Hi, one of the big pool-equipment brands wants us to develop and build a robotic pool cleaner for them: corded, on tracks, for private pools up to 5 m deep. It has to scrub and vacuum the floor, the walls and the waterline by itself, turn on the spot, and work its way sideways along the waterline. Plan on 30,000 a year. Our contract comes up every year, and they bring their list of returns to that meeting. So a dealer must be able to change the wearing parts with a screwdriver, and to exchange faulty electrics without opening anything sealed.

One person lifts it out by a handle. Keep it under 12.5 kg without the floating cable, and within 480 mm wide, 520 long and 360 high. Count on 200 N at the handle when it comes out full of water. Under water it may weigh 0.5 kg at most, or it won't climb. I want at least 10 m/min of travel, at least 15 m³/h of water against 0.1 bar, and room for 3.5 litres of leaves and sand, emptied from above without tools. The electrics must be IP68 at 5 m. Everything else lives in chlorinated water with sand in it, and in the sun.

The brand's poolside supply and cable are fixed. It's a 24 V system: the supply sends out 27 V, 180 W continuous, and gives 10 A for two seconds before it trips. The stop button is on it. The floating cable is 18 m long and 11 mm across, with two power cores and one for data. People should be able to see from the pool's edge what the robot is doing.

---

## What the water, the wall and the supply demand

- **Depth.** 5 m is 0.5 bar on every sealed wall.
- **Climbing.** At 17 m³/h (4.7 kg/s), the lid's ten slots of about 72 × 5.2 mm let the jet out at 1.3 m/s, and it pushes back with 4.7 × 1.3 = 6.1 N. With friction of 0.6 that holds 3.7 N on a wall; suction under the hull may add to it, but I don't count on that. A robot of 0.35 kg in water needs 3.4 N. The slots must therefore be half as wide: at 2.6 m/s the jet holds 7.3 N, and costs about 0.03 of the pump's 0.1 bar. The remaining 3.9 N carries about 0.4 kg of hull above the waterline. That holds with both side outlets shut. An open one adds about 740 mm² to the slots' 1,870, so the water slows to 1.8 m/s and the top jet holds only about 3.6 N.
- **Current.** Pump 4.5 A, two drives at 1 A and jet motor 0.2 A make 6.7 A. The supply's continuous limit is 180 / 27 = 6.7 A, so there is no room for another large motor.
- **Lifting.** 200 N, upward, at a handle near the front.

## Few motors, few seals

| Choice | Taken | Alternative | Why it loses |
|---|---|---|---|
| Electrics | One case for four motors and the board | A pod for each motor, and a board box | Five housings to seal instead of one, with cable entries between them |
| Brushes | Geared to the front wheels | Their own motors | Two more shaft seals under water |
| Pump | Axial impeller, 2,800 rpm | Radial impeller | This duty has a specific speed near 190. A radial wheel at 50 would run at 740 rpm, and 88 W would then need 1.1 N m instead of 0.3 |
| Sideways push | A turning window that lets part of the pump's water out to either side | A second pump | Another 4.5 A makes 11 A, which trips the supply |

The case lies in front and the filter basket behind it. The two track motors share one cross axis, with 21 mm between their ends for plugs and leads. The pump stands upright behind them.

## Tracks that also turn the brushes

A 12-tooth pinion drives 44 teeth inside the front wheel: 110 × 12/44 = 30 rpm. On a 64 mm pitch radius that is 0.20 m/s, or 12 m/min. The motor's 1.5 N m becomes 5 N m at the wheel after losses. I allow 0.5 N m for each brush, which takes 0.5 × 44/12 = 1.8 N m of it. That leaves 3.2 / 0.064 = 50 N a side, far more than the wall's grip, so the tracks slip before the motors stall.

The brush gear also has 12 teeth. Its fins run at 0.45 m/s against 0.20 m/s of travel, so they scrub.

The stainless output shaft is 12 mm in its 6801 bearing and 10 mm under the seal, so the bearing passes the seal's track without scratching it. The pinion overhangs the bearing by 30 mm. At rated load its 106 N therefore puts 106 × 30.5/16.5 = 196 N on the gearbox shaft, which the motor's supplier must confirm.

The TPU track is moulded 6 mm short and needs no tensioner. A side panel keeps its teeth in their grooves. One end of the rear roller turns freely in its tube; otherwise the tube would tie the tracks together in a turn.

## A dry block at 5 m

The case's floor spans 116 mm and is 3.5 mm thick. As a clamped plate it sees 0.5 × 0.05 × 116² / 3.5² = 27 MPa. Glass-filled PBT breaks at about 130 MPa, and at a weld line at perhaps half of that, so it carries this. The lid has four ribs inside. Its 4 mm O-ring sits in a 3 mm gap, squeezed by a quarter, and a skirt stops the ring from pushing the rim outward.

The pump motor loses 4.5 × 24 − 88 = 20 W. Through its own footprint alone, the plastic floor would cost over 70 K. An aluminium spreader of 176 × 110 mm has about three quarters of its area over open water, and brings this to 20 × 0.0035 / (0.3 × 0.0146) = 16 K. The gap pad, squeezed to 2.5 mm, adds about 5 K.

All four shafts have greased twin-lip seals. Lead and light end in sealed sockets, and a saddle takes the pull off the lead's plug. Loops in the inner leads let the lid be laid aside. The three six-core motor sockets differ, so no lead fits the wrong one. Three lamps behind the front window show the state.

## Water through the basket, dirt left behind

Water enters a 150 × 24 mm slot at 1.3 m/s and passes a soft sleeve, a 300 micron mesh and four pleated panels. The inner basket holds about 200 × 104 × 205 mm = 4.3 litres. The floor of the frame around it swings open for emptying.

A clogged filter may see 7 kPa, an estimate to be tested. That is 0.007 × 190 × 150 = 200 N on a long panel, so lips at top and bottom hold the frame's long walls from outside.

The hull is on the suction side too. Three chassis ribs a side back the body's wall at the seam.

The impeller turns inside a water tube that is open at the top. Turned a quarter either way, its window also feeds the right or left outlet. Its gear motor gives 0.4 × 50/14 = 1.4 N m, of which 1.2 is counted on.

## Lifting 200 N by the front

The handle's base has two full-length ribs. Each end has two screws with spigots, 16 mm apart. The grip's middle lies 7 mm before the front one, which therefore takes 100 × 23/16 = 144 N, and the rear one 44 N downward. The rails pass it to the deck. With the grip 31 mm behind the deck's front screws and the rear ones 315 mm behind them, the front pair takes 200 × 284/315 = 180 N. Their lugs therefore have gussets.

## Materials and processes at 30,000 a year

One shot a minute fills 500 hours a year, so each moulded piece can have its own tool.

| Pieces | Material | Process and what it asks |
|---|---|---|
| Hull, covers, frames, handle | ASA, for sun | Injection moulded; walls mostly 3 to 3.5 mm, about 1° draft |
| Front panel, light housing, manifold | PC | Injection moulded |
| Track carriers, brush support, adapters | PP-GF30 | Injection moulded, cored to even walls |
| Motor case, lid, drive caps | PBT-GF30 | Injection moulded; bearing seats in lid and caps bored |
| Impeller, cable saddle | PA6-GF30 | Injection moulded |
| Gears, wheels, bushes | Acetal | Injection moulded; runs wet without grease |
| Tracks; brush rings, suction strip, sleeve | TPU; TPE | Injection moulded |
| Basket; water tube and panel frames | PP; ABS | Injection moulded; slides for the basket's windows |
| Brush and roller tubes | PVC | Sawn, bored, drilled |
| Output shafts | Stainless 316 | Turned, milled, ground |
| Motor plate and flanges; heat spreader | Galvanised steel; aluminium 5052 | Stamped; all stay in the dry case |
| Floats, climbing rings; gaskets | Foam | Moulded; die-cut |

Motors, bearings, seals, O-rings, filter packs, sockets, swivel and screws are bought.

## Building it and opening it again

The motor block is closed and leak-tested first, then screwed into the chassis from below. The upper shell is built aside and lowered over it. Manifold, brushes, roller, track carriers, wheels and tracks follow, then basket and lid.

For a new track, the dealer levers off the side panel and pulls the track away. As drawn, the barbs on the panel's pegs have square backs and won't let go unbroken, so they need sloped ones. So do those of the side frames, which must come off before the upper shell. Brushes come out after the wheels, gears and four carrier screws. Exchanging the motor block means taking off both track carriers and the upper shell, a long job that I accept in return for one sealed unit.

## Check against the brief

| Target | Verdict |
|---|---|
| 480 × 520 × 360 mm | Met: 430 × 464 × 323 |
| Under 12.5 kg | Met: 11 kg |
| 0.5 kg in water | To be tested; estimate 0.35 kg |
| 10 m/min; turn on the spot | Met: 12 m/min; separate drives |
| 15 m³/h against 0.1 bar | To be tested. Pitched for 17 m³/h, which is 47 W of water power from an 88 W motor |
| Floor scrubbed and vacuumed; all by itself | To be tested with sand and leaves. The steering program, which isn't in the model, must find the way with the board's motion sensor and the drives' encoders |
| Walls and waterline | Only 0.3 N to spare as drawn; to be tested with the narrower slots. Grip is the limit, not torque |
| Sideways travel | To be tested. The top outlet stays open, so only part of the water pushes sideways, with about 2.4 N. Across the weight of 3.4 N that makes 4.2 N, more than the 3.6 N of grip then left, so the robot must push in short bursts and climb back between them |
| 3.5 litres, emptied from above | Met: 4.3 less 0.3 for the sleeve makes 4.0 |
| 200 N at the handle | To be tested through rails, deck and lugs |
| IP68 at 5 m | To be tested on every block and every light |
| 180 W | Not shown: an estimated 6.5 A for pump and drives (176 W), and 2 W for the board, leave only 2 W, so the draw must be measured at full load. Missed by 3 W while the jet motor runs, up to 3.6 s, and by 11 W if the pump draws its limit of 5 A; the pump should slow down then |
| 10 A for 2 s | To be tested: 9.4 A at most, but the board must end a stall within 2 s |
| Given cable | Met: 11 mm lead, three contacts |
| Visible state | Missed from behind: the lamps show only from the front. A second sealed light must face upward from the top panel, and its draw must fit into the 2 W left. Both are to be tested in sunlight |
| Screwdriver service; electrics exchanged unopened | Missed as drawn: the barbs of side panels and side frames need sloped backs; the rest is screws, with the long job above |
| Chlorine, sand, sun | To be tested. The basket springs are 304 and may pit, so they must be wound from 316; the open gears at the wheels will wear in sand, so they count as wearing parts, each held by one screw |
| 30,000 a year | Met for moulding: at a shot a minute, even the eight roller rings take 30,000 × 8 / 60 = 4,000 of a year's 8,760 hours |

## Weak grip on the wall, lamps unseen from behind, and barbs that won't let go

The model that follows doesn't yet have the changes to slots, lights, barbs and springs. Slots, lights and barbs hold up its release; the springs only need another wire when they are ordered.

design.py (build123d, millimetres) builds the pieces and their assembly, and ends with product, the parts list, where each made piece names the folder of its shop programs. Its other words: bodies: what moves as one, the first standing still; joins: how the copies of a body hold; joints: a tree, each at 0 in the pose drawn; stops: copies that meet at the end of a range; couples: gears, screws, belts and cables; followers: pushed along until they touch; rolls: how it runs on the floor; cables: drawn only; order: each copy with the way it comes from, and how far; show: about six seconds of the product at work; along: threaded on before the wire is fixed; beside: lies by the product; limbs: a latch, tab or flap that bends as part of its piece; yearly: how many are made in a year; spec: the ratings, loads, sizes and flows of such a product; drives: what moves each axis. Part 1 of 4:

FILE: design.py
"""Corded, tracked pool cleaner. x runs across, y from the front wheel axis to the rear, z up from the floor."""
import math
from functools import cache

from build123d import *


# ---------------------------------------------------------------- mouldings and screws
WALL = 3
SKIN = 3.5  # wall of chassis, body and deck
DRAFT = 1
SLIGHT = 0.7  # draft of bores, ribs and long cores
GAP = 0.4  # between covers
BOSS, PILOT, CLEAR = 9, 3.3, 4.6  # for 4.2 mm thread-forming screws
SMALL_BOSS, SMALL_PILOT, SMALL_CLEAR = 7.6, 2.7, 3.9  # for 3.5 mm ones
PRESS = 0.08  # interference of pressed plastic seats

# ---------------------------------------------------------------- tracks and wheels
HALF_WIDTH = 215
TRACK_X, TRACK_WIDTH = 173, 38  # inner edge, width
BAND, CLEAT, LUG = 3, 2.5, 3  # thickness of the band, height of outer cleats and of inner teeth
FRONT_R, REAR_R = 64, 38.4  # pitch radii, in the middle of the band
FRONT_GROOVES, REAR_GROOVES, TRACK_TEETH = 40, 24, 102
LUG_FROM, LUG_TO = 21.5, 34.5  # the teeth run along the outer edge
WHEEL_WIDTH, WEB_AT = 35, 19
STRETCH = 0.2  # the wheels' rims stand so far into the slack track
WHEEL_BASE = 352
FRONT_AXIS = (0, FRONT_R + BAND / 2 + CLEAT)
REAR_AXIS = (WHEEL_BASE, REAR_R + BAND / 2 + CLEAT)
CENTRES = math.dist(FRONT_AXIS, REAR_AXIS)
TRACK_SHORT = 2.4  # the track is drawn as moulded, for centres so much closer; with the rims it is stretched by 6 mm, to 17 N
TRACK_TILT = math.degrees(math.atan2(REAR_AXIS[1] - FRONT_AXIS[1], WHEEL_BASE))
PANEL_PEGS = [(u, v) for u in (98, 252) for v in (-15, 15)]  # along and across the track; the panel keeps the teeth in their grooves
PANEL_SOCKET_X, PANEL_SOCKET, PEG = 190, 4, 8
COVER_R = 59.5  # round cover over the front wheel

# ---------------------------------------------------------------- gears
MODULE, SHIFT, BACKLASH = 2.5, 0.3, 0.45
RING_TEETH, PINION_TEETH = 44, 12
GEAR_WIDTH = 14
MESH = MODULE * (RING_TEETH - PINION_TEETH) / 2
PINION_ANGLE = 15
PINION_AXIS = (MESH * math.cos(math.radians(PINION_ANGLE)), FRONT_AXIS[1] + MESH * math.sin(math.radians(PINION_ANGLE)))
HEXAGON, HEXAGON_LONG = 18, 11
JOURNAL, BUSH_BORE, BUSH_D, BUSH_LONG, BUSH_FLANGE = 21.8, 22.3, 27, 27.5, 1.5

# ---------------------------------------------------------------- brushes
BRUSH_Z = 38
# The soft rings are drawn as moulded. Stretched onto their tubes they grow by 1.3 all round, so that fins and climbing rings
# reach 1.1 past the fitted tracks, and the floor presses them back
BRUSH_R, REAR_BRUSH_R, RING_STRETCH = BRUSH_Z, REAR_AXIS[1], 1.6
BRUSH_ANGLE = 180 + math.degrees(math.asin((FRONT_AXIS[1] - BRUSH_Z) / MESH))
BRUSH_AXIS = (MESH * math.cos(math.radians(BRUSH_ANGLE)), BRUSH_Z)
BRUSH_FROM, BRUSH_TO, RINGS = 14, 139, 5
RING_LONG = (BRUSH_TO - BRUSH_FROM) / RINGS
FINS, FIN_TWIST, FIN_STAGGER = 12, 15, 21
TUBE_D, TUBE_WALL, TUBE_BORE, BORE_DEEP = 40, 3, 36, 17  # both ends are bored
REAR_RINGS, FOAM_LONG, FOAM_THICK = 8, 29, 10  # each climbing ring is stretched over a ring of short fins
REAR_RING_LONG = 2 * (BRUSH_TO - FOAM_LONG) / REAR_RINGS
PLUG_LONG, PLUG_FLANGE = 16, 3
STUD, STUD_HOLE, STUD_AT = 5, 5.2, 8  # the plugs' studs snap into holes in the tubes
SUPPORT_WIDTH, STUB = 14, 14

# ---------------------------------------------------------------- chassis and body
FLOOR_Z, WAIST_Z = 16, 120
# Plan sections of the hull: z, half width, radius of the bowed side, front, rear, radius of the rear corners
TUB = [(FLOOR_Z, 141.5, 20000, 19, 298, 25), (WAIST_Z, 143, 20000, 1, 324, 25)]
FLARE = [TUB[1], (140, 157.5, 2600, 0.6, 332, 23), (162, 169.5, 1330, 0.2, 340, 20), (205, 182.5, 800, -0.6, 351, 16), (262, 188.8, 800, -1.7, 356, 16)]
WIDEST_Y, FRONT_CORNER = 200, 12
SEAM = ((108, WAIST_Z), (336, 200))  # between chassis and body
RIM_BAND = 22  # raised band under the seam
BODY_END = 334
CREASE_Z, CREASE_SLOPE = 209, 0.13  # between body and deck, at y = 0
DECK_Z, DECK_SLOPE = 256, 0.06  # top of the deck, at y = 0
CREASE_PLAN = (186, 800, -0.8, 355.4, 16)
DECK_PLAN = (165, 760, 19, 351, 26)
BAY = [(134, 37, 10), (148, 100, 60), (148, 342, 28)]  # half of the deck's opening
CARRIER_X, CARRIER_FACE = 145, 171
DOOR_X, DOOR_HALF = 140.3, SKIN / 2 + 0.5  # groove of the gear door
CARRIER_SCREWS, CARRIER_BOSS_X = [(78, 38), (84, 86), (272, 34), (272, 58)], 157
FRONT_EAR, SUPPORT_EAR_Y = (120, -8), -9
DECK_EAR, DECK_EAR_Z = (76, -7), 206
REAR_POST, REAR_POST_Z = (148, 308), 196
# The pump's suction draws the hull's walls in. Ribs of the chassis back the body's, and tabs of the deck back the chassis' rear wall
SEAM_STOPS, STOP_HIGH = [(138, 140, 146.7), (175, 145, 155.6), (245, 153, 167.4)], 7  # y, inner and outer x; height over the seam
REAR_STOP = (110, 352)  # x and y
SLOT_LONG, SLOT_WIDE, SLOT_TOP = 150, 24, 46  # water intake
MOUTH, LIP_Z = 5.5, 8  # the intake is so much wider all round at its foot; the strip's lips end so high over the floor
DRAINS, DRAIN_Y, DRAIN_PLUG_Y = (-90, -45, 0, 45, 90), 279, 262
STRIP_PEGS = [(x, v) for x in (-108, -54, 0, 54, 108) for v in (-23.3, 23.3)]
SPRING_X = 95
# The floats trim it to weigh some 350 g in water, with its buoyancy 6 mm above its centre of mass; the climbing rings soak full.
FLOAT_X, FLOAT_Y, FLOAT_Z, FLOAT, FLOAT_PEG = 154, 215, 188, (26, 94, 62), 25  # the pair beside the basket

# ---------------------------------------------------------------- frames, handle, panels
FACE_CENTRE, FACE_R = (0, 940.5, -70), 1000  # the front frame lies on this sphere
PANEL_CENTRE, PANEL_R = (0, 599, 17), 650
SIDE_X, SIDE_Z, SIDE_LEAN, SIDE_R = 197, 300, 0.11, 800  # the side frames lie on this leaning cylinder
CAP_DEPTH, RAIL_DEPTH = 7, 25
FRAME_TOP, FRAME_FOOT = 279, 76
FRAME = [(177, FRAME_TOP + 8, 0), (140, FRAME_FOOT, 46)]
WINDOW = [(154, FRAME_TOP + 20, 0), (119.5, 114, 20)]
FRAME_BACK = [(-40, 70), (-22, 104), (28.7, FRAME_TOP)]
BUMPER, BUMPER_PROUD = [(73, 121, 6), (88.5, 71, 3)], 5.5
FLUTES, FLUTE_PITCH = 7, 21
# Stations of the side frame: y and z of its outer edge, y and z of its inner edge
SIDE_FRAME = [(-31, 112, -1, 112), (-19, 160, 10, 157), (-6, 207, 23, 206), (9, 255, 41, 245), (19, 285, 50, 263), (29, 301, 55, 270), (44, 308, 61, 274), (66, 312, 73, 278), (100, 316.5, 102, 282.5), (150, 320.5, 151, 287.5),
              (200, 323, 200, 290), (245, 323, 243, 289), (290, 319, 281, 286), (325, 307, 308, 277), (349, 287, 325, 264), (358, 260, 332, 250), (359.5, 228, 334, 226), (359, 200, 335, 196)]
RAIL_PEGS, RAIL_PEG = [(38, 271), (61, 294), (190, 306), (328, 284)], 5.5
CAP_SCREWS, CAP_BOSS = [(92, 298), (285, 303)], 16  # from the rail into the side frame
RAIL_VENTS = (149, 239)
FRAME_SCREWS, PANEL_SCREWS = [(134, 150), (141, 184)], [(70, 142), (108, 188)]
SIDE_PEGS, SIDE_LUG = [(25, 230, 141), (342, 238, 158)], 2.6  # y, z, and x of the lug that each snaps into
RAIL_FEET, FOOT_LONG = [(29, 251, 144), (339, 270, 152)], 9  # y, z, and x of the seat in the deck that each is screwed to
# Rows of the lift handle: x, front, rear, parting, top
HANDLE = [(0, -7, 54, 287, 311), (50, -5, 55, 286.6, 311), (100, 1, 57, 285, 311.5), (140, 9, 60, 282, 312.5), (162, 14, 62, 279.6, 313), (186, 19, 63, 279.6, 313)]
HANDLE_BELLY, HANDLE_CHAMFER, HANDLE_SCREWS = 4.5, 3, [(42, 29), (112, 36)]
HANDLE_ENDS, HANDLE_SEAT_X, SPIGOT = [(31, 286), (47, 291)], 151.5, (7.4, 2.5)  # two screws and spigots at each end
HANDLE_NOTCH = (HANDLE_SEAT_X - 3, 38)  # x and y of its corner; it clears the front frame
HANDLE_RIBS, HANDLE_RIB_Z = (14, 36), 298.5  # y in the middle, from where each runs to a screw at the end
STRIPE = [(12.5, 158, 1), (148, 195, 3), (161, 229.3, 2), (26.5, 211.8, 1)]
OUTLET = [(89, 180.5, 2), (147.6, 196.5, 2), (159.2, 227.8, 2), (103, 220.5, 2)]
LOUVRES, STRIPE_PEGS = 4, [(42, 190), (72, 197)]
BROW, BROW_LEAN = [(217, -15, 23), (240, 10.5, 1)], 32  # the shelf on the brow: z, y in the middle and bow of its lower and upper edge
BROW_SIDE = [(96, 208), (116, 246)]
PANEL_LINE = [(37, 199), (140, 205)]  # a fine groove on each side of the lens
PANEL_CORNER = [(105, 247), (122, 230.5), (142, 208)]  # where the brow runs into the deck
LIGHT_Z, LIGHT_SCREW_X = 197, 53
LENS, LIGHT_BOX, LIGHT_BOARD = (64, 10), (84, 21), (76, 14)
LIGHT_HOLES, LIGHT_HOLE, LIGHT_POST, WIRE_SEAL = [(-33, 0), (33, 0)], 2.7, 8, (7.2, 4.5)
# Rows of the crown that top panel and lid form: y, half width, top
CROWN = [(23, 124, 260.5), (26, 132, 265), (35, 140, 271), (62, 148, 284), (100, 155, 297), (170, 161.5, 308), (240, 161.5, 311.5), (300, 156, 305), (330, 148, 296), (343, 138, 288), (348, 129, 282), (349.5, 124, 279.5)]
LID_FROM = 100
HINGE, HINGE_X, KNUCKLE = (357, 282), 66, 4.5
LID_UP, LID_OPEN = 115, 225.5  # it folds right back instead of standing on a stop, which a push would break
KNUCKLES = [HINGE_X + k * (KNUCKLE + GAP) for k in range(5)]  # of deck and lid in turn
LATCH_X, LATCH_Z = 80, 262
TOP_SCREW = (134, 72)  # behind the handle
CUP, CUP_Z = (60, 34, 6, (0, LID_FROM - 5)), 284  # lets the fingers under the lid's edge
SHELF_END, SHELF_RAMP = 63, 46  # the top panel lies flat under the handle, and rises behind it
LEAD_AT, LEAD_Z, LEAD_HOLE = (-107, 66), 259.5, 22  # the lead's plug passes the hole
FIELD, FIELD_DEEP = [(44, 118, 26), (60, 278, 18)], 0.8  # half of the sunk field on the lid
GRILLE, GRILLE_SLOTS = [(48, 294, 4), (122, 287, 5), (117, 329, 8), (26, 332, 4)], 5
TRAY, TRAY_Z, TRAY_SCREWS, TRAY_BOSS_Z = (130, 156.5, 339), 254, [(70, 190), (70, 268)], 287  # duct under the lid
TRAY_LEAN, SPOUT, SPOUT_Z = 8, (72, 32), 274  # the duct's front leans, so that it lifts off the manifold's spout
# A lip under the lid laps the duct's sides and rear, which the jet presses against it; it keeps the joint shut while the duct sags
TRAY_LIP, TRAY_LAP, TRAY_LIP_Z = 2, 6, 300  # thickness, depth, and the height at which its draft starts
TRAY_LIP_FROM, TRAY_LIP_CORNER = 166, (TRAY[0] + 0.85, TRAY[2] + 0.5, 20)

# ---------------------------------------------------------------- motor block
CASE_Z, CASE_TOP, CASE_WALL = 42, 128, 3.5
CASE_X, CASE_FRONT, CASE_REAR = 119.2, (18.8, 13.5), 142
CASE_LEGS = [(70, 52), (70, 116)]
CASE_EARS, LID_EAR = [(126.5, 50, 90), (126.5, 112, 90), (45, 149.5, 180), (42, 9.6, 0)], 5  # x, y, and the turn toward the wall
LID_CORD, LID_RING_GAP, LID_GROOVE, LID_RIBS = 4, 3.1, 5.2, (-74, -27, 27, 68)
RIM = LID_RING_GAP + 2.8  # from the case's bore to the outside of its rim
SKIRT, SKIRT_DEEP, SKIRT_PLAY = 2.6, 5, 0.1  # the lid's skirt holds the rim against the push of the O-ring
CASE_LID_TOP, CASE_FLOOR = CASE_TOP + CASE_WALL, CASE_Z + CASE_WALL
PROP_WIDE, PROP_PLAY = 14, 0.4  # a lug on each side of the lid props the chassis at its first seam stop
PANEL_REST, PANEL_REST_Y = 112, 161  # width and edge of the lid's shelf, which keeps a clogged filter panel off the water tube's teeth
SPREADER, SPREADER_AT, SPREADER_HOLE, GAP_PAD = (176, 110), (12, 81), 7, (56, 3)  # lead the pump motor's 20 W into the wetted floor
MOTOR_X, PLATE, PORT_D, PORT_FROM, PORT_END = 121, 2, 42, 103, 130
CAP_SCREW_R, NOSE_D, NOSE_END = 27.5, 28, 164
BEARING_X, SEAL_X, SET_SCREW_X = 147, 156, 134
GEARBOX_D, GEARBOX_LONG, CAN_LONG, ENCODER_LONG, MOTOR_PCD = 36, 39.5, 57, 14, 28  # planetary gear motor 36 mm
FLANGE_BORE, FLANGE_NOTCH, MOTOR_SCREW_HOLE = 22.2, (PORT_D / 2 - 2.6, 5), 3.4
SHAFT_FROM, SOCKET_D, SOCKET_BORE, SOCKET_DEEP, SHOULDER_D = 125, 16, 8, 16.5, 14
SHAFT_D, SHAFT_END_D, SHAFT_FLAT, SHAFT_TAP, SHAFT_DRILL = 12, 10, 8.5, 12, 14
SOCKET_END, SEAT_END, FLAT_FROM, SHAFT_LONG = (x - SHAFT_FROM for x in (BEARING_X - 2, BEARING_X + 5, TRACK_X, TRACK_X + HEXAGON_LONG))
DRIVE_BEARING, PUMP_BEARING, SLIP = 21, 22, 0.03  # outer diameters of the ball bearings 6801 and 6900, and the play of their bonded seats
PUMP_BEARING_Z, PUMP_BEARING_WIDE = CASE_TOP - 5, 6
PUMP_SHAFT_D, PUMP_SEAT_D, PUMP_SHOULDER_D = 8, 10, 12
JET_BUSH, JET_SEAL_Z = (6.03, 10, 10), CASE_LID_TOP + 10
PUMP_Y, BRIDGE_Z = 105, 116
BRIDGE_SIZE, BRIDGE_AT = (135, 60), (-21.5, PUMP_Y)
PUMP_D, PUMP_LONG, PUMP_PCD, PUMP_SHAFT_TOP = 63, 66, 50, 177
BRIDGE_SCREWS = [(39, PUMP_Y - 22), (39, PUMP_Y + 22), (-82, PUMP_Y - 16), (-82, PUMP_Y + 22)]
JET_MODULE, JET_TEETH, JET_PINION_TEETH = 2, 50, 14
JET_X = -JET_MODULE * (JET_TEETH + JET_PINION_TEETH) / 2
JET_SCREW, JET_Z, JET_TOP, JET_BORE = 8.5, 150, 232, 78
JET_TURN, JET_LUG = 90, -8 * 360 / JET_TEETH
IMPELLER_Z, IMPELLER_R, BLADES, BLADE_RISE = 158, 37, 4, 7
MANIFOLD_Z, MANIFOLD_FOOT, DUCT_END = 188, 143, 132
MANIFOLD_LEGS = [(52, 64), (66, 143)]  # before and behind the water tube, whose jet lifts the manifold
FLAP_SEAT, FLAP_SEAT_PEGS = [(86, 178, 3), (152, 186, 3), (163, 235, 3), (86, 225, 3)], [(94, 217.8), (145.7, 193.2)]
FLAP_X, FLAP_THICK, FLAP_HOLE = DUCT_END + 2.4, 1, 3
# Flap, its holes and the window that it shuts, from the upper front corner of the side outlet and along its top
FLAP, FLAP_HOLES = [(3.5, 3.5, 2), (3.5, -31, 3), (38, -26, 3), (53.5, 3.5, 2)], [(12, -1.5), (42, -1.5)]
FLAP_WINDOW = [(5.5, -5.5, 2), (5.5, -28.5, 2), (36.5, -24, 2), (46.5, -5.5, 2)]
# The sealed sockets in the lid: place, thread in the lid, thread of the plug
LEAD_SOCKET, LEAD_THREADS = (97, 64), (16, 16)
LIGHT_SOCKET, LIGHT_THREADS = (88, 33), (10, 8)
LEAD_PLUG, LIGHT_PLUG = (21, 44), (10, 30)  # diameter, height over the lid
SADDLE_AT, SADDLE_Z, SADDLE_FOOT, SADDLE_SCREW, SADDLE_GRIP = (-68, 44), 142, -0.6, 10.5, 0.3  # clamps the lead, whose sheath gives so much all round
DESICCANT_AT, DESICCANT = (-96, 98), (30, 44)
BOARD_AT, BOARD_Z, BOARD, BOARD_HOLES = (74.5, 97.5), 57, (76, 72), (66, 62)
BOARD_THICK, BOARD_CORNER, BOARD_HOLE = 1.6, 2, 3.2
SOCKETS = {"left drive": (-18.5, -29), "right drive": (0, -29), "jet": (18.5, -29), "pump": (-29, 8), "supply": (29, 18), "light": (30, -10)}  # on the board
LIGHT_WIRE_X, LIGHT_WIRE_HOLE, LANE_Y = 24, 6, 65

# ---------------------------------------------------------------- filter basket
GASKET, TOP_SEAL_GAP, INLET_SEAL_GAP = 4, 2.6, 2.9  # soft foam, squeezed by a quarter to a third
BASKET_Y, BASKET_Z, BASKET_TOP = 229, 43, TRAY_Z - TOP_SEAL_GAP - WALL
PLINTH_Z = BASKET_Z - WALL - INLET_SEAL_GAP
BASKET, BASKET_TAPER = (236, 140), 1.5
FILTER_HIGH, FILTER_LONG, FILTER_SHORT, FILTER_Z, PLEATS_AT = 150, 190, 96, 150, -2
MESH_Z, MESH_INSET, MESH_WINDOW, MESH_ROWS = BASKET_Z + 0.1, 12, (42, 86), (98, 190)  # coarse inner basket
LIP, LIP_PLAY, LIP_X = 2, 0.3, 100  # lips on the inner basket and on the floor hold the frame's long walls against the pressure in a clogged filter
BAIL_Z, BAIL_REACH, BAIL_HALF, BAIL_BAR = 235.5, 90, 8, 14
DOOR_PIVOT, DOOR_LATCH_Z, DOOR_OPEN = (BASKET_Y - 71, BASKET_Z + 6), BASKET_Z + 24, 229
DOOR_EYE, DOOR_LUG_X, DOOR_PIN_X = 5.5, 113, 117  # the frame's lugs lie inboard of the floor's cheeks
DOOR_LUG_END, DOOR_CHEEK_END = DOOR_PIVOT[0] + 8.5, DOOR_PIVOT[0] + 32
DOOR_BARB, DOOR_RIB = 1.6, 4
PIVOT_D, PIVOT_JOURNAL, PIVOT_GRIP = 6, 7, 8.5

# ---------------------------------------------------------------- floating cable
CABLE_D = 11
SWIVEL_AT, SWIVEL_D, SWIVEL_LONG = (262, 598), 40, 158
BALL_AT, BALL_D, BALL_LONG = (515, 589), 48, 57

SIDES = (1, -1)
ALONG_X = Plane.YZ  # sketch in (y, z), height along x
ALONG_Y = Plane(origin=(0, 0, 0), x_dir=(1, 0, 0), z_dir=(0, -1, 0))  # sketch in (x, z), height toward the front


# ================================================================ features
def tan(degrees):
    return math.tan(math.radians(degrees))


def polar(r, degrees, about=(0, 0)):
    return (about[0] + r * math.cos(math.radians(degrees)), about[1] + r * math.sin(math.radians(degrees)))


def both(points):
    """The points and their mirror images across the middle."""
    return [(s * x, *rest) for s in SIDES for x, *rest in points]


def whole(half):
    """A symmetric outline from the corners of its right half."""
    return [*half, *((-x, *rest) for x, *rest in reversed(half))]


def oblong(w, h, r=0, at=(0, 0)):
    return [(at[0] + a * w / 2, at[1] + b * h / 2, r) for a, b in ((1, -1), (1, 1), (-1, 1), (-1, -1))]


def outline(corners, inset=0):
    """A closed outline through corners (u, v, radius), moved inward by inset."""
    points = [Vector(c[0], c[1]) for c in corners]
    sense = math.copysign(1, sum(a.cross(b).Z for a, b in zip(points, points[1:] + points[:1])))
    bends = []
    for k, corner in enumerate(corners):
        come, go = (points[k] - points[k - 1]).normalized(), (points[(k + 1) % len(points)] - points[k]).normalized()
        turn = math.atan2(come.cross(go).Z, come.dot(go))
        inward = Vector(-(come + go).Y, (come + go).X).normalized() * sense
        tip, convex = points[k] + inward * (inset / math.cos(turn / 2)), math.copysign(1, turn * sense)
        r = max(corner[2] - inset * convex, 0.3) if len(corner) > 2 and corner[2] else 0
        reach = r * math.tan(abs(turn) / 2)
        bends.append((tip - come * reach, tip + inward * (convex * r * (1 / math.cos(turn / 2) - 1)), tip + go * reach, r))
    edges = []
    for (a, b, c, r), following in zip(bends, bends[1:] + bends[:1]):
        edges += ([Edge.make_three_point_arc(a, b, c)] if r else []) + [Edge.make_line(c, following[0])]
    return Wire(edges)


def pad(corners, start, end, on=Plane.XY, draft=DRAFT, inset=0, edge=0):
    """An outline extruded from start to end, narrowing by the draft, its far edge rounded."""
    if draft:
        solid = Solid.make_loft([on.offset(start) * outline(corners, inset), on.offset(end) * outline(corners, inset + abs(end - start) * tan(draft))], ruled=True)
    else:
        solid = Solid.extrude(Face(on.offset(start) * outline(corners, inset)), on.z_dir * (end - start))
    if edge:
        solid = solid.fillet(edge, solid.faces().sort_by(Axis(on.origin, on.z_dir))[-1 if end > start else 0].edges())
    return solid


def turned(profile, at=(0, 0), on=Plane.XY):
    """A profile of (radius, height, corner radius) revolved about the normal of the plane."""
    return Pos(on.from_local_coords(at)) * Location(Plane((0, 0, 0), on.x_dir, on.z_dir)) * Solid.revolve(Face(Plane.XZ * outline(profile)), 360, Axis.Z)


def post(d, at, start, end, on=Plane.XY, draft=SLIGHT, lead=0):
    """A round boss, pin or core of diameter d at its start; lead chamfers its end, or, if negative, flares its start."""
    r, way = d / 2 - abs(end - start) * tan(draft), math.copysign(1, end - start)
    foot = [(d / 2 - lead, start), (d / 2, start - lead * way)] if lead < 0 else [(d / 2, start)]
    tip = [(r, end - lead * way), (r - lead, end)] if lead > 0 else [(r, end)]
    return turned([(0, start), *foot, *tip, (0, end)], at, on)


def brick(x0, x1, y0, y1, z0, z1):
    return Solid.make_box(abs(x1 - x0), abs(y1 - y0), abs(z1 - z0), Plane((min(x0, x1), min(y0, y1), min(z0, z1))))


def across(profile, half=300):
    """A side profile (y, z) carried right across the robot."""
    return pad(profile, -half, half, ALONG_X, draft=0)


def ball(centre, r):
    return Solid.make_sphere(r, Plane(centre, x_dir=(0, 1, 0), z_dir=(0, 0, 1)))


def paired(*solids):
    return [*solids, *(s.mirror(Plane.YZ) for s in solids)]


def ring_of(solid, count, start=0):
    return [solid.rotate(Axis.Z, start + 360 * k / count) for k in range(count)]


def join(*solids):
    add(list(solids))


def cut(*solids):
    add(list(solids), mode=Mode.SUBTRACT)


def keep(solid):
    add(solid, mode=Mode.INTERSECT)


def pilot(at, start, end, on=Plane.XY, d=PILOT):
    return post(d + 0.1, at, start, end, on, draft=0.6, lead=-0.4)


def seat(d, at, start, end):
    """The seat of a bearing or a seal."""
    return post(d, at, start, end, draft=0, lead=-0.4)


def hole(d, at, start, end, on=Plane.XY):
    return post(d, at, start, end, on, draft=0)


def teeth(module, count, shift, thin, tip, root):
    """Involute outline, 20 degrees, with a tooth on +x; thin is taken off each tooth's thickness."""
    pitch, pressure = module * count / 2, math.radians(20)
    base = pitch * math.cos(pressure)
    half = lambda r: math.degrees((module * (math.pi / 2 + 2 * shift * math.tan(pressure)) - thin) / (2 * pitch) + math.tan(pressure) - pressure - math.tan(a := math.acos(min(base / r, 1))) + a)
    low = max(base, root + 0.3)
    radii = [low + (tip - low) * t for t in (0, 0.1, 0.3, 0.62, 1)]
    edges = []
    for k in range(count):
        at, step = 360 * k / count, 360 / count
        for way, run in ((-1, [root, *radii]), (1, [*reversed(radii), root])):
            edges.append(Edge.make_spline([Vector(*polar(r, at + way * half(r))) for r in run]))
            edges.append(Edge.make_line(polar(tip, at - half(tip)), polar(tip, at + half(tip))) if way < 0 else Edge.make_line(polar(root, at + half(root)), polar(root, at + step - half(root))))
    return Wire(edges)


def gear(module, count, shift, thin, tip, root, start, end):
    """A toothed body that narrows from start to end by the draft."""
    lean = abs(end - start) * tan(SLIGHT + 0.1)
    return Solid.make_loft([Pos(0, 0, start) * teeth(module, count, shift, thin, tip, root), Pos(0, 0, end) * teeth(module, count, shift, thin + 2 * lean, tip - lean, root - lean)], ruled=True)


def flatted(d, flat, start, end, draft=0.6):
    """A round seat with one flat, toward +x; it has these sizes at its end, and widens toward its start."""
    lean = abs(end - start) * tan(draft)
    return post(d + 2 * lean, (0, 0), start, end, draft=draft) & pad(oblong(2 * d, 2 * d, at=(flat - 1.5 * d + lean, 0)), start, end, draft=draft)


# ================================================================ the skin
def seam_z(y):
    (y0, z0), (y1, z1) = SEAM
    return max(z0, z0 + (y - y0) * (z1 - z0) / (y1 - y0))


def crease_z(y):
    return CREASE_Z + CREASE_SLOPE * y


def deck_z(y):
    return DECK_Z + DECK_SLOPE * y


def over(height, lift=0):
    """All that lies above a sloping plane."""
    return across([(-100, height(-100) + lift), (450, height(450) + lift), (450, 400), (-100, 400)])


def plan(half, bow, front, rear, corner, inset, height, widest=WIDEST_Y):
    """A plan section with bowed sides and round corners, laid on the plane z = height(y)."""
    centre, big, right = Vector(half - bow, widest), bow - inset, []
    for y, r, way in ((front + FRONT_CORNER, FRONT_CORNER - inset, -1), (rear - corner, corner - inset, 1)):
        middle = Vector(centre.X + math.sqrt((big - r) ** 2 - (y - widest) ** 2), y)
        out, end = (middle - centre).normalized(), Vector(0, way)
        right += [middle + end * r, middle + (out + end).normalized() * r, middle + out * r][::-way]
    right.insert(3, centre + Vector(big, 0))
    points = [Vector(s * p.X, p.Y, height(p.Y)) for s in SIDES for p in right[::s]]
    arcs = lambda k: [Edge.make_three_point_arc(*points[k + i:k + i + 3]) for i in (0, 2, 4)]
    return Wire([*arcs(0), Edge.make_line(points[6], points[7]), *arcs(7), Edge.make_line(points[13], points[0])])


def level(row, inset):
    return plan(*row[1:], inset, lambda y: row[0])


@cache
def flare(inset=0):
    """The hull above the waist."""
    return Solid.make_loft([level(row, inset) for row in FLARE])


@cache
def tub(inset=0):
    """The hull below the waist."""
    solid = Solid.make_loft([level(row, inset) for row in TUB], ruled=True) & brick(-200, 200, -50, 400, FLOOR_Z + inset, 200)
    return solid.fillet(6 - inset, solid.faces().sort_by(Axis.Z)[0].edges())


@cache
def shoulder(inset=0):
    """The deck's outer body, from the crease up; its room runs on below the crease."""
    lean = 1.15 * inset
    if inset > 0:
        return Solid.make_loft([plan(*CREASE_PLAN, lean - 0.3, lambda y: crease_z(y) - 0.5, WIDEST_Y + 11), plan(*DECK_PLAN, lean - 1.4, lambda y: deck_z(y) - inset, WIDEST_Y + 5)], ruled=True)
    return Solid.make_loft([plan(*CREASE_PLAN, lean, lambda y: crease_z(y) + inset, WIDEST_Y + 11), plan(*DECK_PLAN, lean, lambda y: deck_z(y) - inset, WIDEST_Y + 5)], ruled=True)


def arch(half, high, fullness, count=14):
    """Points of half a superellipse, closer together toward its ends."""
    turns = [k * math.pi / 600 for k in range(601)]
    rise = [math.sin(t) ** (2 / fullness) if 0 < k < 600 else 0 for k, t in enumerate(turns)]
    lean = abs(high) * tan(4)
    fine = [Vector((half - lean * r) * math.copysign(abs(math.cos(t)) ** (2 / fullness), math.cos(t)), high * r) for t, r in zip(turns, rise)]
    run = [0]
    for a, b in zip(fine, fine[1:]):
        run.append(run[-1] + (b - a).length)
    spots = [run[-1] * (1 - math.cos(math.pi * k / count)) / 2 for k in range(count + 1)]
    return [fine[min(range(601), key=lambda i: abs(run[i] - s))] for s in spots]


def vault(points):
    count = len(points) - 1
    curve = Edge.make_spline(points, parameters=[(1 - math.cos(math.pi * k / count)) / 2 for k in range(count + 1)])
    return Wire([curve, Edge.make_line(points[-1], points[0])])


def smooth(rows, count):
    """Rows at even steps on curves that pass through the given ones and never overshoot them."""
    steps = [math.hypot(b[0] - a[0], max(abs(v - u) for u, v in zip(a[1:], b[1:]))) for a, b in zip(rows, rows[1:])]
    rates = [[(v - u) / h for u, v in zip(a, b)] for a, b, h in zip(rows, rows[1:], steps)]
    slopes = [rates[0], *([2 * p * q / (p + q) if p * q > 0 else 0 for p, q in zip(a, b)] for a, b in zip(rates, rates[1:])), rates[-1]]
    out = []
    for i in range(count):
        s, k = i * sum(steps) / (count - 1), 0
        while k < len(steps) - 1 and s > steps[k]:
            s, k = s - steps[k], k + 1
        t, h = s / steps[k], steps[k]
        out.append([(1 + 2 * t) * (1 - t) ** 2 * a + t * (1 - t) ** 2 * h * p + t * t * (3 - 2 * t) * b + t * t * (t - 1) * h * q for a, b, p, q in zip(rows[k], rows[k + 1], slopes[k], slopes[k + 1])])
    return out


@cache
def crown(inset=0):
    """The body of top panel and lid; it starts below the deck's top, and is trimmed there."""
    first, last, sunk = CROWN[0][0], CROWN[-1][0], 3 + inset / 2
    sections = []
    for y, half, top in smooth(CROWN, 30):
        foot = deck_z(y) - sunk
        at = y + 1.3 * inset * (1 - 2 * (y - first) / (last - first)) ** 3
        sections.append(vault([Vector(p.X, at, foot + p.Y) for p in arch(half - inset, top - inset - foot, 2.9)]))
    return Solid.make_loft(sections)


@cache
def flank(depth=0):
    """All that lies inboard of the side frames' outer face, less depth."""
    axis = Vector(SIDE_LEAN, 0, 1).normalized()
    foot = Vector(SIDE_X, WIDEST_Y, SIDE_Z) - Vector(1, 0, -SIDE_LEAN).normalized() * SIDE_R - axis * 400
    return Solid.make_cylinder(SIDE_R - depth, 600, Plane(foot, x_dir=(0, 1, 0), z_dir=axis))


def flank_x(y, z, depth=0):
    return SIDE_X + SIDE_LEAN * (z - SIDE_Z) - (SIDE_R - math.sqrt((SIDE_R - depth) ** 2 - (y - WIDEST_Y) ** 2)) * math.hypot(1, SIDE_LEAN)


def front_y(z):
    """The outer face of the body's front wall."""
    return FLARE[0][3] + (z - WAIST_Z) * (FLARE[-1][3] - FLARE[0][3]) / (FLARE[-1][0] - WAIST_Z)


def on_front(x, z):
    """A place on the body's front wall, with z outward."""
    return Location(Plane((x, front_y(z), z), x_dir=(1, 0, 0), z_dir=(0, -1, front_y(1) - front_y(0))))


LIGHT = on_front(0, LIGHT_Z)


def eased(solid, surface, r, where=lambda edge: True):
    """Rounds the edges of the solid's largest face of that kind."""
    face = max(solid.faces().filter_by(surface), key=lambda f: f.area)
    return solid.fillet(r, [e for e in face.edges() if where(e)])


def ear(at, start, end, wall_y, d=BOSS):
    """A screw lug in front of a wall."""
    x, y = at
    return pad([(x - d / 2, y - d / 2, d / 2 - 0.3), (x + d / 2, y - d / 2, d / 2 - 0.3), (x + d / 2 + 0.8, wall_y), (x - d / 2 - 0.8, wall_y)], start, end, draft=SLIGHT)


def cheeks(profile, x, apart, start, end):
    """A gusset on each side of a screw; they thin from start to end."""
    return [pad(profile, at - 2, at + 2, ALONG_X, draft=0) & pad(oblong(2.6, 60, at=(at, 0)), start, end, draft=SLIGHT) for at in (x - apart / 2, x + apart / 2)]


def peg(d, at, x, long):
    """A peg that points inboard, has that diameter at x, and reaches so far beyond."""
    return post(d + 40 * tan(SLIGHT), at, x + 20, x - long, ALONG_X, lead=0.6)


def boss_ear(at, start, end, wall_y, d=BOSS):
    """A screw boss that stands off a wall on a rib."""
    return [post(d, at, start, end), pad(oblong(d / 2, wall_y - at[1], at=(at[0], (wall_y + at[1]) / 2)), start, end, draft=SLIGHT)]


def above_seam(lift=0, end=BODY_END):
    return across([(-50, WAIST_Z + lift), (SEAM[0][0], WAIST_Z + lift), (end, seam_z(end) + lift), (end + 2, 300), (-50, 300)])


def nose_slot(play=0):
    """The notch in the chassis' side that the drive cap is lowered into."""
    y, z = PINION_AXIS
    r = NOSE_D / 2 + 1 + play
    return [(y - r, z - r, r - 0.5), (y + r, z - r, r - 0.5), (y + r + 1.5, WAIST_Z + 2), (y - r - 1.5, WAIST_Z + 2)]


# ================================================================ chassis, body, deck
def peg_way(y, z, x, reach=190):
    """The holes for a side frame's peg: through the wall, and in the lug behind it."""
    return hole(PEG + 0.2, (y, z), x - 1, x + SIDE_LUG + 1, ALONG_X), post(PEG + 4, (y, z), x + SIDE_LUG, reach, ALONG_X, draft=-SLIGHT)


def seam_stop(y, inner, outer):
    """A rib that reaches over the seam, with a lead-in on each edge."""
    top = seam_z(y) + STOP_HIGH
    profile = [(inner - 0.3, WAIST_Z - 1), (outer + 0.3, WAIST_Z - 1), (outer, seam_z(y)), (outer - 0.1, top - 4), (outer - 2, top), (inner + 1.5, top), (inner + 0.3, top - 4)]
    return pad(profile, -y - 3, -y + 3, ALONG_Y, draft=0) & pad(oblong(40, 1.6, at=(outer - 5, y)), top + 1, WAIST_Z - 2, draft=-SLIGHT)


def make_chassis():
    inner, tower = FLOOR_Z + SKIN, REAR_POST_Z - 19
    with BuildPart() as chassis:
        join(tub(), flare())
        band = across([(SEAM[0][0] + 3 * RIM_BAND, WAIST_Z + 0.2), (SEAM[1][0], SEAM[1][1] - RIM_BAND), (400, SEAM[1][1] - RIM_BAND + 4), (400, WAIST_Z + 0.2)])
        cut(band - flare(0.8) - Solid.make_loft([level(TUB[1], -0.3), level((WAIST_Z + 10, *TUB[1][1:]), -0.6)], ruled=True))
        cut(tub(SKIN), flare(SKIN))
        outer = tub(1) + flare(1.5)
        # posts for the body, and lugs for the side frames
        y, z, x = SIDE_PEGS[1]
        inside = [post(BOSS, REAR_POST, REAR_POST_Z + 3, tower - 1, draft=-SLIGHT), post(13.6, REAR_POST, tower, WAIST_Z, draft=-DRAFT),
                  pad(oblong(30, 1.6, at=(REAR_POST[0] + 17, REAR_POST[1])), REAR_POST_Z + 3, WAIST_Z, draft=-SLIGHT),
                  pad(oblong(SIDE_LUG - 0.2, 26, at=(x + SIDE_LUG / 2, y + 5)), z + 8, 150, draft=-SLIGHT)]
        join(*paired(*(feature & outer for feature in inside)))
        cut(above_seam(end=BODY_END + GAP) - brick(-x - 5, x + 5, y - 9, 400, 0, 400), over(crease_z))
        join(*paired(*(seam_stop(*stop) & outer for stop in SEAM_STOPS)))
        # intake collar, spring pegs, basket guides with the ledges that suction draws the basket onto, and seats for the motor block
        slot = oblong(SLOT_LONG, SLOT_WIDE, 3, (0, BASKET_Y))
        join(pad(slot, inner - 1, PLINTH_Z, inset=-MOUTH - WALL), pad(slot, PLINTH_Z - 1, SLOT_TOP, inset=-WALL + 0.2),
             *paired(turned([(0, inner - 1), (5.7, inner - 1), (5.7, inner + 1.5), (5.25, inner + 2.5), (5.15, inner + 9), (4.2, inner + 10), (0, inner + 10)], (SPRING_X, BASKET_Y)),
                     *(pad(oblong(22, 2.2, at=(BASKET[0] / 2 - 10, BASKET_Y + v)), inner - 1, BASKET_Z - WALL - 0.3, draft=SLIGHT) for v in (-30, 30)),
                     *(pad(oblong(26, 2.2, at=(BASKET[0] / 2 + 9.5, BASKET_Y + v)), inner - 1, 62, draft=SLIGHT) for v in (-30, 30)),
                     pad(oblong(2.2, 12, at=(85, BASKET_Y - BASKET[1] / 2 - 4)), inner - 1, 62, draft=SLIGHT),
                     *(post(BOSS + 5, leg, inner - 1, inner + 4) for leg in CASE_LEGS)))
        cut(pad(slot, FLOOR_Z - 1, PLINTH_Z - 8, inset=-MOUTH), pad(slot, PLINTH_Z - 8, PLINTH_Z - 2, inset=0.3 - MOUTH, draft=41), pad(slot, PLINTH_Z - 3, SLOT_TOP + 1),
            *(pad(oblong(36, 20, 3, (u, DRAIN_Y)), FLOOR_Z - 1, inner + 1) for u in DRAINS),
            *(hole(4, (u, DRAIN_PLUG_Y), FLOOR_Z - 1, inner + 1) for u in DRAINS),
            *(hole(4, (u, BASKET_Y + v), FLOOR_Z - 1, inner + 1) for u, v in STRIP_PEGS),
            *paired(post(6, (SPRING_X, BASKET_Y), FLOOR_Z - 1, inner + 7.5),
                    *(turned([(0, FLOOR_Z - 1), (CLEAR / 2, FLOOR_Z - 1), (CLEAR / 2, inner), (BOSS / 2 + 0.1, inner), (BOSS / 2 + 0.5, inner + 5), (0, inner + 5)], leg) for leg in CASE_LEGS)))
        # bosses for the track carriers, and the notch for each drive
        join(*paired(*(post(BOSS, at, TUB[0][1] - 1.5, CARRIER_BOSS_X, ALONG_X, lead=0.5) for at in CARRIER_SCREWS)))
        cut(*paired(pad(nose_slot(), 130, 150, ALONG_X, draft=0), *peg_way(y, z, x),
                    *(pilot(at, CARRIER_BOSS_X, CARRIER_X - 2, ALONG_X) for at in CARRIER_SCREWS)))
        # lugs on the front wall for the body and the brush support
        gusset = [(FRONT_EAR[1] - 5, WAIST_Z - 3), (3, WAIST_Z - 3), (6.5, WAIST_Z - 24)]
        join(*paired(pad(oblong(18, 17, 2, (FRONT_EAR[0], FRONT_EAR[1] + 2.5)), WAIST_Z, WAIST_Z - SKIN, draft=SLIGHT), *cheeks(gusset, FRONT_EAR[0], 13, WAIST_Z - 2, WAIST_Z - 25)),
             ear((0, SUPPORT_EAR_Y), WAIST_Z, WAIST_Z - SKIN, 3, d=14))
        cut(hole(CLEAR, (0, SUPPORT_EAR_Y), WAIST_Z - 5, WAIST_Z + 1), *paired(hole(CLEAR, FRONT_EAR, WAIST_Z - 5, WAIST_Z + 1), pilot(REAR_POST, REAR_POST_Z - 3, tower - 4), post(8.6, REAR_POST, tower - WALL, WAIST_Z + 1, draft=-DRAFT)))
    return chassis.part


def outlet_notch():
    (y0, z0, _), (y1, z1, _), (y2, _, _), _ = OUTLET
    return [(y0 - 0.6, z0 - 0.5), (y1 + 0.3, z1 - 0.3), (y2 + 3.2, 237), (y0 - 1.6, 237)]


def light_notch():
    """The light's cable is laid into this from above; its edge keeps the seal in."""
    return pad([(LIGHT_WIRE_X + u, LIGHT_Z + v, r) for u, v, r in whole([(2.6, -2.6, 2.4), (2.9, 18, 0)])], -5, 5, ALONG_Y, draft=0)


def make_body():
    with BuildPart() as body:
        add(flare())
        cut(flare(SKIN))
        # lugs: to the chassis at the rear and in front, to the deck in front
        lug = pad(oblong(36, 14, 3, (REAR_POST[0] + 10.5, REAR_POST[1])), REAR_POST_Z - 12, REAR_POST_Z) & flare(1.5)
        join(*paired(lug - above_seam(3.3), post(BOSS + 1.8, REAR_POST, REAR_POST_Z - 10, REAR_POST_Z), *boss_ear(FRONT_EAR, WAIST_Z + 18, WAIST_Z, 2), *boss_ear(DECK_EAR, DECK_EAR_Z, DECK_EAR_Z - 20, 1, SMALL_BOSS + 0.8)))
        for v in (-FLOAT_PEG, FLOAT_PEG):  # ribs and pegs for the side floats
            join(*paired(pad(oblong(34, 2.6, at=(FLOAT_X + 17, FLOAT_Y + v)), 145, FLOAT_Z, draft=SLIGHT) & flare(1.5), post(6, (FLOAT_X, FLOAT_Y + v), 145, FLOAT_Z + 24, lead=1)))
        keep(above_seam())
        cut(over(crease_z))
        cut(*paired(hole(CLEAR, REAR_POST, 170, 210), pilot(FRONT_EAR, WAIST_Z, WAIST_Z + 19), pilot(DECK_EAR, DECK_EAR_Z, DECK_EAR_Z - 21, d=SMALL_PILOT),
                    pad(outlet_notch(), 150, 200, ALONG_X, draft=0), *(hole(5.2, at, 150, 200, ALONG_X) for at in STRIPE_PEGS),
                    *(hole(CLEAR, at, -5, 5, ALONG_Y) for at in FRAME_SCREWS), *(hole(SMALL_CLEAR, at, -5, 5, ALONG_Y) for at in (*PANEL_SCREWS, (LIGHT_SCREW_X, LIGHT_Z)))),
            light_notch())
    return body.part


def knuckle(x, foot):
    """A hinge plate KNUCKLE thick from x on, round the lid's axis."""
    y, z = HINGE
    plate = pad([*foot, (y + 4.5, z + 4.5, 4.4), (y - 4.5, z + 4.5, 4.4), (y - 7.5, deck_z(y) - 1)], x - 1, x + KNUCKLE + 1, ALONG_X, draft=0)
    return plate & pad(oblong(KNUCKLE - 0.3, 40, at=(x + KNUCKLE / 2, y)), z + 5, z - 35, draft=-SLIGHT)

def hanging_boss(d, y, z, start, end):
    """A boss along x that hangs from the deck's top."""
    return pad([(y - d / 2, z - d / 2, d / 2 - 0.3), (y + d / 2, z - d / 2, d / 2 - 0.3), (y + d / 2 + 0.4, z + 20), (y - d / 2 - 0.4, z + 20)], start, end, ALONG_X, draft=0) & shoulder(1.5)


def foot_seat(y, z, x, reach=190):
    return post(BOSS + 0.2, (y, z), x, reach, ALONG_X, draft=-SLIGHT)


def make_deck():
    y, z, x = SIDE_PEGS[0]
    root = crease_z(2)
    lug = pad(oblong(14.4, 12.4, 2.5, (DECK_EAR[0], DECK_EAR[1] + 2.2)), DECK_EAR_Z, DECK_EAR_Z + SKIN, draft=SLIGHT) - brick(0, 200, front_y(DECK_EAR_Z) - 0.2, 10, 0, crease_z(1))
    gusset = [(DECK_EAR[1] - 2.5, root), (1.5, root), (7.6, root + 15), (6, root + 15)]
    stop_x, stop_y = REAR_STOP
    edge, top = crease_z(stop_y), deck_z(stop_y) - 2
    tab = [(stop_y - 7, top), (stop_y - 6.5, edge - STOP_HIGH), (stop_y - 2, edge - STOP_HIGH), (stop_y - 0.2, edge - 3), (stop_y + 0.1, edge + 2), (stop_y - 2.5, top)]
    with BuildPart() as deck:
        add(shoulder())
        hinge_foot = [(HINGE[0] - 7, crease_z(HINGE[0]) - 1), (HINGE[0] + 7, crease_z(HINGE[0]) - 1)]
        join(*paired(*(knuckle(at, hinge_foot) for at in KNUCKLES[::2])))
        keep(over(crease_z))
        cut(shoulder(SKIN))
        cut(pad(whole(BAY), 240, 300, inset=-0.4) - paired(pad(oblong(30, 17, 7, (TOP_SCREW[0] + 7, TOP_SCREW[1])), 239, 301)))
        # wells for the rear screws, bosses for the top panel, ribs over the floats, seats of the rails, lugs for the side frames and the body, tabs for the chassis
        join(*paired(post(16.5, REAR_POST, 280, REAR_POST_Z) - over(deck_z), post(SMALL_BOSS, TOP_SCREW, deck_z(TOP_SCREW[1]) - 1, deck_z(TOP_SCREW[1]) - 14),
                     pad(oblong(SIDE_LUG + 0.7, 24, at=(x + SIDE_LUG / 2, y - 3)), 262, z - 8, draft=SLIGHT) & shoulder(1.5),
                     *(hanging_boss(BOSS - 0.6, v, w, u - 12, u) for v, w, u in RAIL_FEET), *(hanging_boss(BOSS + 4, v, w, u - 2.5, u + 16) for v, w, u in RAIL_FEET),
                     *(pad(oblong(40, 2.2, at=(FLOAT_X + 16, FLOAT_Y + v)), 275, FLOAT_Z + FLOAT[2] + 0.2, draft=SLIGHT) & shoulder(1.5) for v in (-FLOAT_PEG, FLOAT_PEG)),
                     lug, *cheeks(gusset, DECK_EAR[0], 10.6, root - 1, root + 16),
                     pad(tab, stop_x - 2, stop_x + 2, ALONG_X, draft=0) & pad(oblong(2.4, 20, at=REAR_STOP), top + 1, edge - STOP_HIGH - 1, draft=SLIGHT)))
        cut(*paired(post(11.6, REAR_POST, 281, REAR_POST_Z + SKIN), hole(CLEAR, REAR_POST, REAR_POST_Z - 1, REAR_POST_Z + 5),
                    pilot(TOP_SCREW, deck_z(TOP_SCREW[1]) + 0.3, deck_z(TOP_SCREW[1]) - 12, d=SMALL_PILOT), hole(SMALL_CLEAR, DECK_EAR, DECK_EAR_Z - 1, DECK_EAR_Z + 5),
                    *peg_way(y, z, x), *(foot_seat(*foot) for foot in RAIL_FEET), *(pilot((v, w), u, u - 11, ALONG_X) for v, w, u in RAIL_FEET),
                    hole(4 - PRESS, HINGE, HINGE_X - 2, HINGE_X + 27, ALONG_X)))
    return deck.part


# ================================================================ top panel and lid
def finger_room(inset):
    """All that lies over the top panel's shelf and the ramp behind it."""
    bend = SHELF_END + inset * tan(SHELF_RAMP / 2)
    foot = deck_z(bend) + SKIN - inset
    return across([(0, deck_z(0) + SKIN - inset), (bend, foot, 10 + inset), (bend + 60 / tan(SHELF_RAMP), foot + 60), (0, foot + 60)])


def make_top_panel():
    rear, seat = LID_FROM - 0.1, deck_z(TOP_SCREW[1])
    span = pad(oblong(400, 100, at=(0, rear - 50)), 250, 320, draft=-SLIGHT)
    with BuildPart() as panel:
        add(crown() - finger_room(0))
        cut(crown(WALL) - finger_room(WALL))
        keep(over(deck_z))
        keep(span)
        under = crown(WALL / 2) - finger_room(WALL / 2)
        cup = pad(oblong(*CUP), 310, CUP_Z - 2.5, inset=-2.5)
        join(cup & under & span, (cup & crown(WALL + GAP)) - finger_room(WALL / 2))
        cut(pad(oblong(*CUP), 310, CUP_Z))
        # seat of the lead's grommet, wells for the screws, and the ribs that the lid's catches hook under
        join(post(LEAD_HOLE + 14, LEAD_AT, LEAD_Z - 2.5, 300, draft=-2) & under,
             *paired(post(13.4, TOP_SCREW, 290, seat - 2) & under & over(deck_z),
                     pad(oblong(22, 5, at=(LATCH_X, rear + 0.5)), 300, LATCH_Z, draft=SLIGHT) & under & span, pad(oblong(2.2, 9, at=(LATCH_X, rear - 5)), 300, LATCH_Z + 1, draft=SLIGHT) & under))
        cut(post(LEAD_HOLE + 9, LEAD_AT, LEAD_Z, 300, draft=-2), hole(LEAD_HOLE, LEAD_AT, LEAD_Z - 5, LEAD_Z + 1),
            *paired(post(8.6, TOP_SCREW, 291, seat + WALL), hole(SMALL_CLEAR, TOP_SCREW, seat - 3, seat + 4)))
    return panel.part


def lid_span():
    return pad(oblong(400, 300, at=(0, LID_FROM + 150.5)), 250, 320, draft=SLIGHT)


def duct_lip():
    corners = lambda front: whole([(TRAY_LIP_CORNER[0], front), TRAY_LIP_CORNER])
    band = pad(corners(TRAY_LIP_FROM), TRAY_LIP_Z, DECK_Z + 15, inset=-TRAY_LIP, draft=SLIGHT) - pad(corners(TRAY[1]), TRAY_LIP_Z, DECK_Z + 15, draft=-SLIGHT)
    return (band & over(deck_z)) - Pos(0, 0, -TRAY_LAP) * crown(WALL)


def make_lid():
    y, z = HINGE
    with BuildPart() as lid:
        add((crown() - crown(WALL)) & over(deck_z))
        keep(lid_span())
        under = crown(WALL / 2)
        cut(*paired(pad(GRILLE, 325, 280, inset=-0.6, draft=SLIGHT)), pad(whole(FIELD), 320, 290, draft=3) - crown(FIELD_DEEP))
        # bosses for the duct, spring catches in front, hinge knuckles at the rear
        ramps = [(1.6, 0.85), (-1.6, -1.2), (-1.6, -1.8), (2.2, -7.5), (2.9, -7.5), (3, 0.85)]  # a pull of 40 N at the lid's edge lets both go
        barb = pad([(LID_FROM + v, LATCH_Z + w) for v, w in ramps], LATCH_X - 6.4, LATCH_X + 6.4, ALONG_X, draft=0)
        arm = pad([(y - 26, z - 3.6), (y + 4.2, z - 4.2, 4.1), (y + 4.2, z + 3.4, 4.1), (y - 26, z + 13)], 0, KNUCKLE, ALONG_X, draft=0)
        join(*paired(*(Pos(x, 0) * arm - under for x in KNUCKLES[1::2]), *(post(SMALL_BOSS + 0.6, at, 320, TRAY_BOSS_Z) & under for at in TRAY_SCREWS),
                     pad(oblong(14, 4, at=(LATCH_X, LID_FROM + 1.6)), 300, LATCH_Z - 1, draft=SLIGHT) & under & lid_span(), barb))
        join(duct_lip() & under)
        cut(*paired(*(pilot(at, TRAY_BOSS_Z, 320, d=SMALL_PILOT) & crown(WALL - 0.3) for at in TRAY_SCREWS), hole(4.3, HINGE, HINGE_X, HINGE_X + 24, ALONG_X)))
    return lid.part


def make_lid_grille_right():
    with BuildPart() as grille:
        join(pad(GRILLE, 280, 325, draft=SLIGHT) & crown(-0.6), pad(GRILLE, 280, 325, inset=-4, draft=SLIGHT) & crown(WALL + 0.03))
        cut(crown(WALL + 1.6))
        (ax, ay, _), (bx, by, _), (cx, cy, _), (dx, dy, _) = GRILLE
        edge = lambda t: [(ax + (dx - ax) * t + 5, ay + (dy - ay) * t, 1), (bx + (cx - bx) * t - 5, by + (cy - by) * t, 1)]
        step = 0.88 / GRILLE_SLOTS
        cut(*(pad([*edge(0.08 + k * step), *edge(0.08 + (k + 0.74) * step)[::-1]], 280, 325, draft=SLIGHT, inset=-0.2) for k in range(GRILLE_SLOTS)))
    return grille.part


def make_lid_grille_left():
    return mirror(make_lid_grille_right(), Plane.YZ)


def duct_front(z):
    return TRAY[1] - (z - TRAY_Z) * tan(TRAY_LEAN)


def duct_hull(inset, start, end):
    def section(z):
        lean = (z - TRAY_Z) * tan(DRAFT)
        return Pos(0, 0, z) * outline(whole([(TRAY[0] + lean, duct_front(z), 14), (TRAY[0] + lean, TRAY[2] + lean, 20)]), inset)
    return Solid.make_loft([section(start), section(end)], ruled=True)


def duct_inlet(reach=140):
    return pad(oblong(*SPOUT, 2, (0, SPOUT_Z)), -TRAY[1] - 4, -reach, ALONG_Y, draft=0)


def make_lid_duct():  # leads the pump's jet to the grilles, and shuts the basket
    with BuildPart() as duct:
        add(duct_hull(0, TRAY_Z, 325))
        cut(duct_hull(WALL - 0.3, TRAY_Z + WALL, 326))
        keep(crown(WALL + 0.15) + brick(-200, 200, 100, 400, 240, 274))
        cut(duct_inlet())
        join(*paired(*(post(15.6, at, TRAY_Z + 1, TRAY_BOSS_Z, draft=DRAFT) for at in TRAY_SCREWS)))
        cut(*paired(*(post(10.4, at, TRAY_Z - 1, TRAY_BOSS_Z - WALL, draft=DRAFT) for at in TRAY_SCREWS), *(hole(SMALL_CLEAR, at, TRAY_Z, TRAY_Z + 40) for at in TRAY_SCREWS)))
    return duct.part


# ================================================================ frames, handle, front
@cache
def frame_room():
    """What the front frame takes up: all in front of its rear edge."""
    return across([*FRAME_BACK, (-100, FRAME_TOP), (-100, FRAME_BACK[0][1])])


def frame_bar(inset):
    solid = pad(whole(FRAME), -40, 70, ALONG_Y, inset=inset - 0.7) & ball(FACE_CENTRE, FACE_R - inset)
    solid = eased(solid, GeomType.SPHERE, 7.5 - inset, lambda e: e.center().Z < FRAME_TOP)
    return solid - pad(whole(WINDOW), 70, -40, ALONG_Y, inset=-inset - 0.7)


def bumper(inset):
    solid = pad(whole(BUMPER), 25, 70, ALONG_Y, inset=inset, draft=2) & ball(FACE_CENTRE, FACE_R + BUMPER_PROUD - inset)
    return solid if inset else eased(solid, GeomType.SPHERE, 1)


def make_front_frame():
    with BuildPart() as frame:
        join(frame_bar(0), bumper(0))
        cut(frame_bar(WALL), bumper(WALL))
        keep(frame_room())
        cut(post(2 * (BRUSH_R + RING_STRETCH) + 3, BRUSH_AXIS, -BRUSH_TO, BRUSH_TO, ALONG_X, draft=0), brick(-BUMPER[1][0], BUMPER[1][0], -33, 0, 0, 130), pad(oblong(2 * BUMPER[1][0] - 8, 20, at=(0, 70)), 47, 20, ALONG_Y, draft=-DRAFT))
        face = ball(FACE_CENTRE, FACE_R + BUMPER_PROUD - 1.4)
        cut(*(pad(oblong(5, 33, 2, ((k - FLUTES // 2) * FLUTE_PITCH, 92)), 62, 40, ALONG_Y, draft=2) - face for k in range(FLUTES)))
        cut(*hull_room())
        under = ball(FACE_CENTRE, FACE_R - WALL / 2)
        bosses = [post(BOSS - 0.6, at, -front_y(at[1]), 45, ALONG_Y, draft=-SLIGHT) for at in FRAME_SCREWS]
        ribs = [pad(oblong(7, 4.4, at=(x - 4, z + 0.7)), 8, 45, ALONG_Y, draft=-SLIGHT) & frame_bar(WALL / 2) for x, z in FRAME_SCREWS]
        join(*paired(*(boss & under for boss in bosses), *(rib & frame_room() for rib in ribs)))
        cut(*paired(*(pilot(at, -front_y(at[1]), 45, ALONG_Y) & ball(FACE_CENTRE, FACE_R - WALL + 0.3) for at in FRAME_SCREWS)))
    return frame.part


def nose(inset):
    """The front panel's body: a sphere up to the crease, then the brow with its shelf."""
    axis = Vector(0, math.sin(math.radians(BROW_LEAN)), math.cos(math.radians(BROW_LEAN)))
    crease = Vector(0, PANEL_CENTRE[1] - math.sqrt(PANEL_R ** 2 - (crease_z(-22) - PANEL_CENTRE[2]) ** 2), crease_z(-22))
    brow = Solid.make_cylinder(PANEL_R - inset, 600, Plane(crease + Vector(0, axis.Z, -axis.Y) * PANEL_R - axis * 300, x_dir=(1, 0, 0), z_dir=axis))

    def section(t):
        z, y, bow = (a + t * (b - a) for a, b in zip(*BROW))
        left, middle, right = ((x, y + 1.5 * inset + bow * bool(x), z) for x in (-160, 0, 160))
        return Wire([Edge.make_three_point_arc(left, middle, right), *Wire.make_polygon([right, (160, -90, z), (-160, -90, z), left], close=False).edges()])
    above = Solid.make_loft([section(-0.3), section(1.03)], ruled=True)
    return (brick(-150, 150, -70, 40, 100, BROW[1][0] + 0.6 * bool(inset)) & ball(PANEL_CENTRE, PANEL_R - inset) & brow) - (above & pad(whole(BROW_SIDE), -40, 80, ALONG_Y, inset=-inset, draft=-DRAFT))


def make_front_panel():
    with BuildPart() as panel:
        add(nose(0))
        cut(nose(WALL))
        keep(pad(whole(WINDOW), -40, 70, ALONG_Y, inset=GAP, draft=SLIGHT))
        cut(pad(whole(BUMPER), 70, 25, ALONG_Y, inset=-1), pad(oblong(*LENS, 3, (0, LIGHT_Z)), 35, 10, ALONG_Y, inset=-0.6))
        cut(*hull_room(), *paired(pad([*PANEL_CORNER, (170, PANEL_CORNER[-1][1]), (170, PANEL_CORNER[0][1])], 70, -40, ALONG_Y, inset=-1, draft=SLIGHT)))
        cut(*paired(pad([*((x, z - 0.5) for x, z in PANEL_LINE), *((x, z + 0.5) for x, z in PANEL_LINE[::-1])], 35, 0, ALONG_Y, draft=0) - nose(0.6)))
        under = nose(WALL / 2)
        join(*paired(*(post(SMALL_BOSS - 0.4, at, -front_y(at[1]), 50, ALONG_Y, draft=-SLIGHT) & under for at in PANEL_SCREWS)))
        cut(*paired(*(pilot(at, -front_y(at[1]), long - front_y(at[1]), ALONG_Y, SMALL_PILOT) for at, long in zip(PANEL_SCREWS, (31, 14)))))
    return panel.part
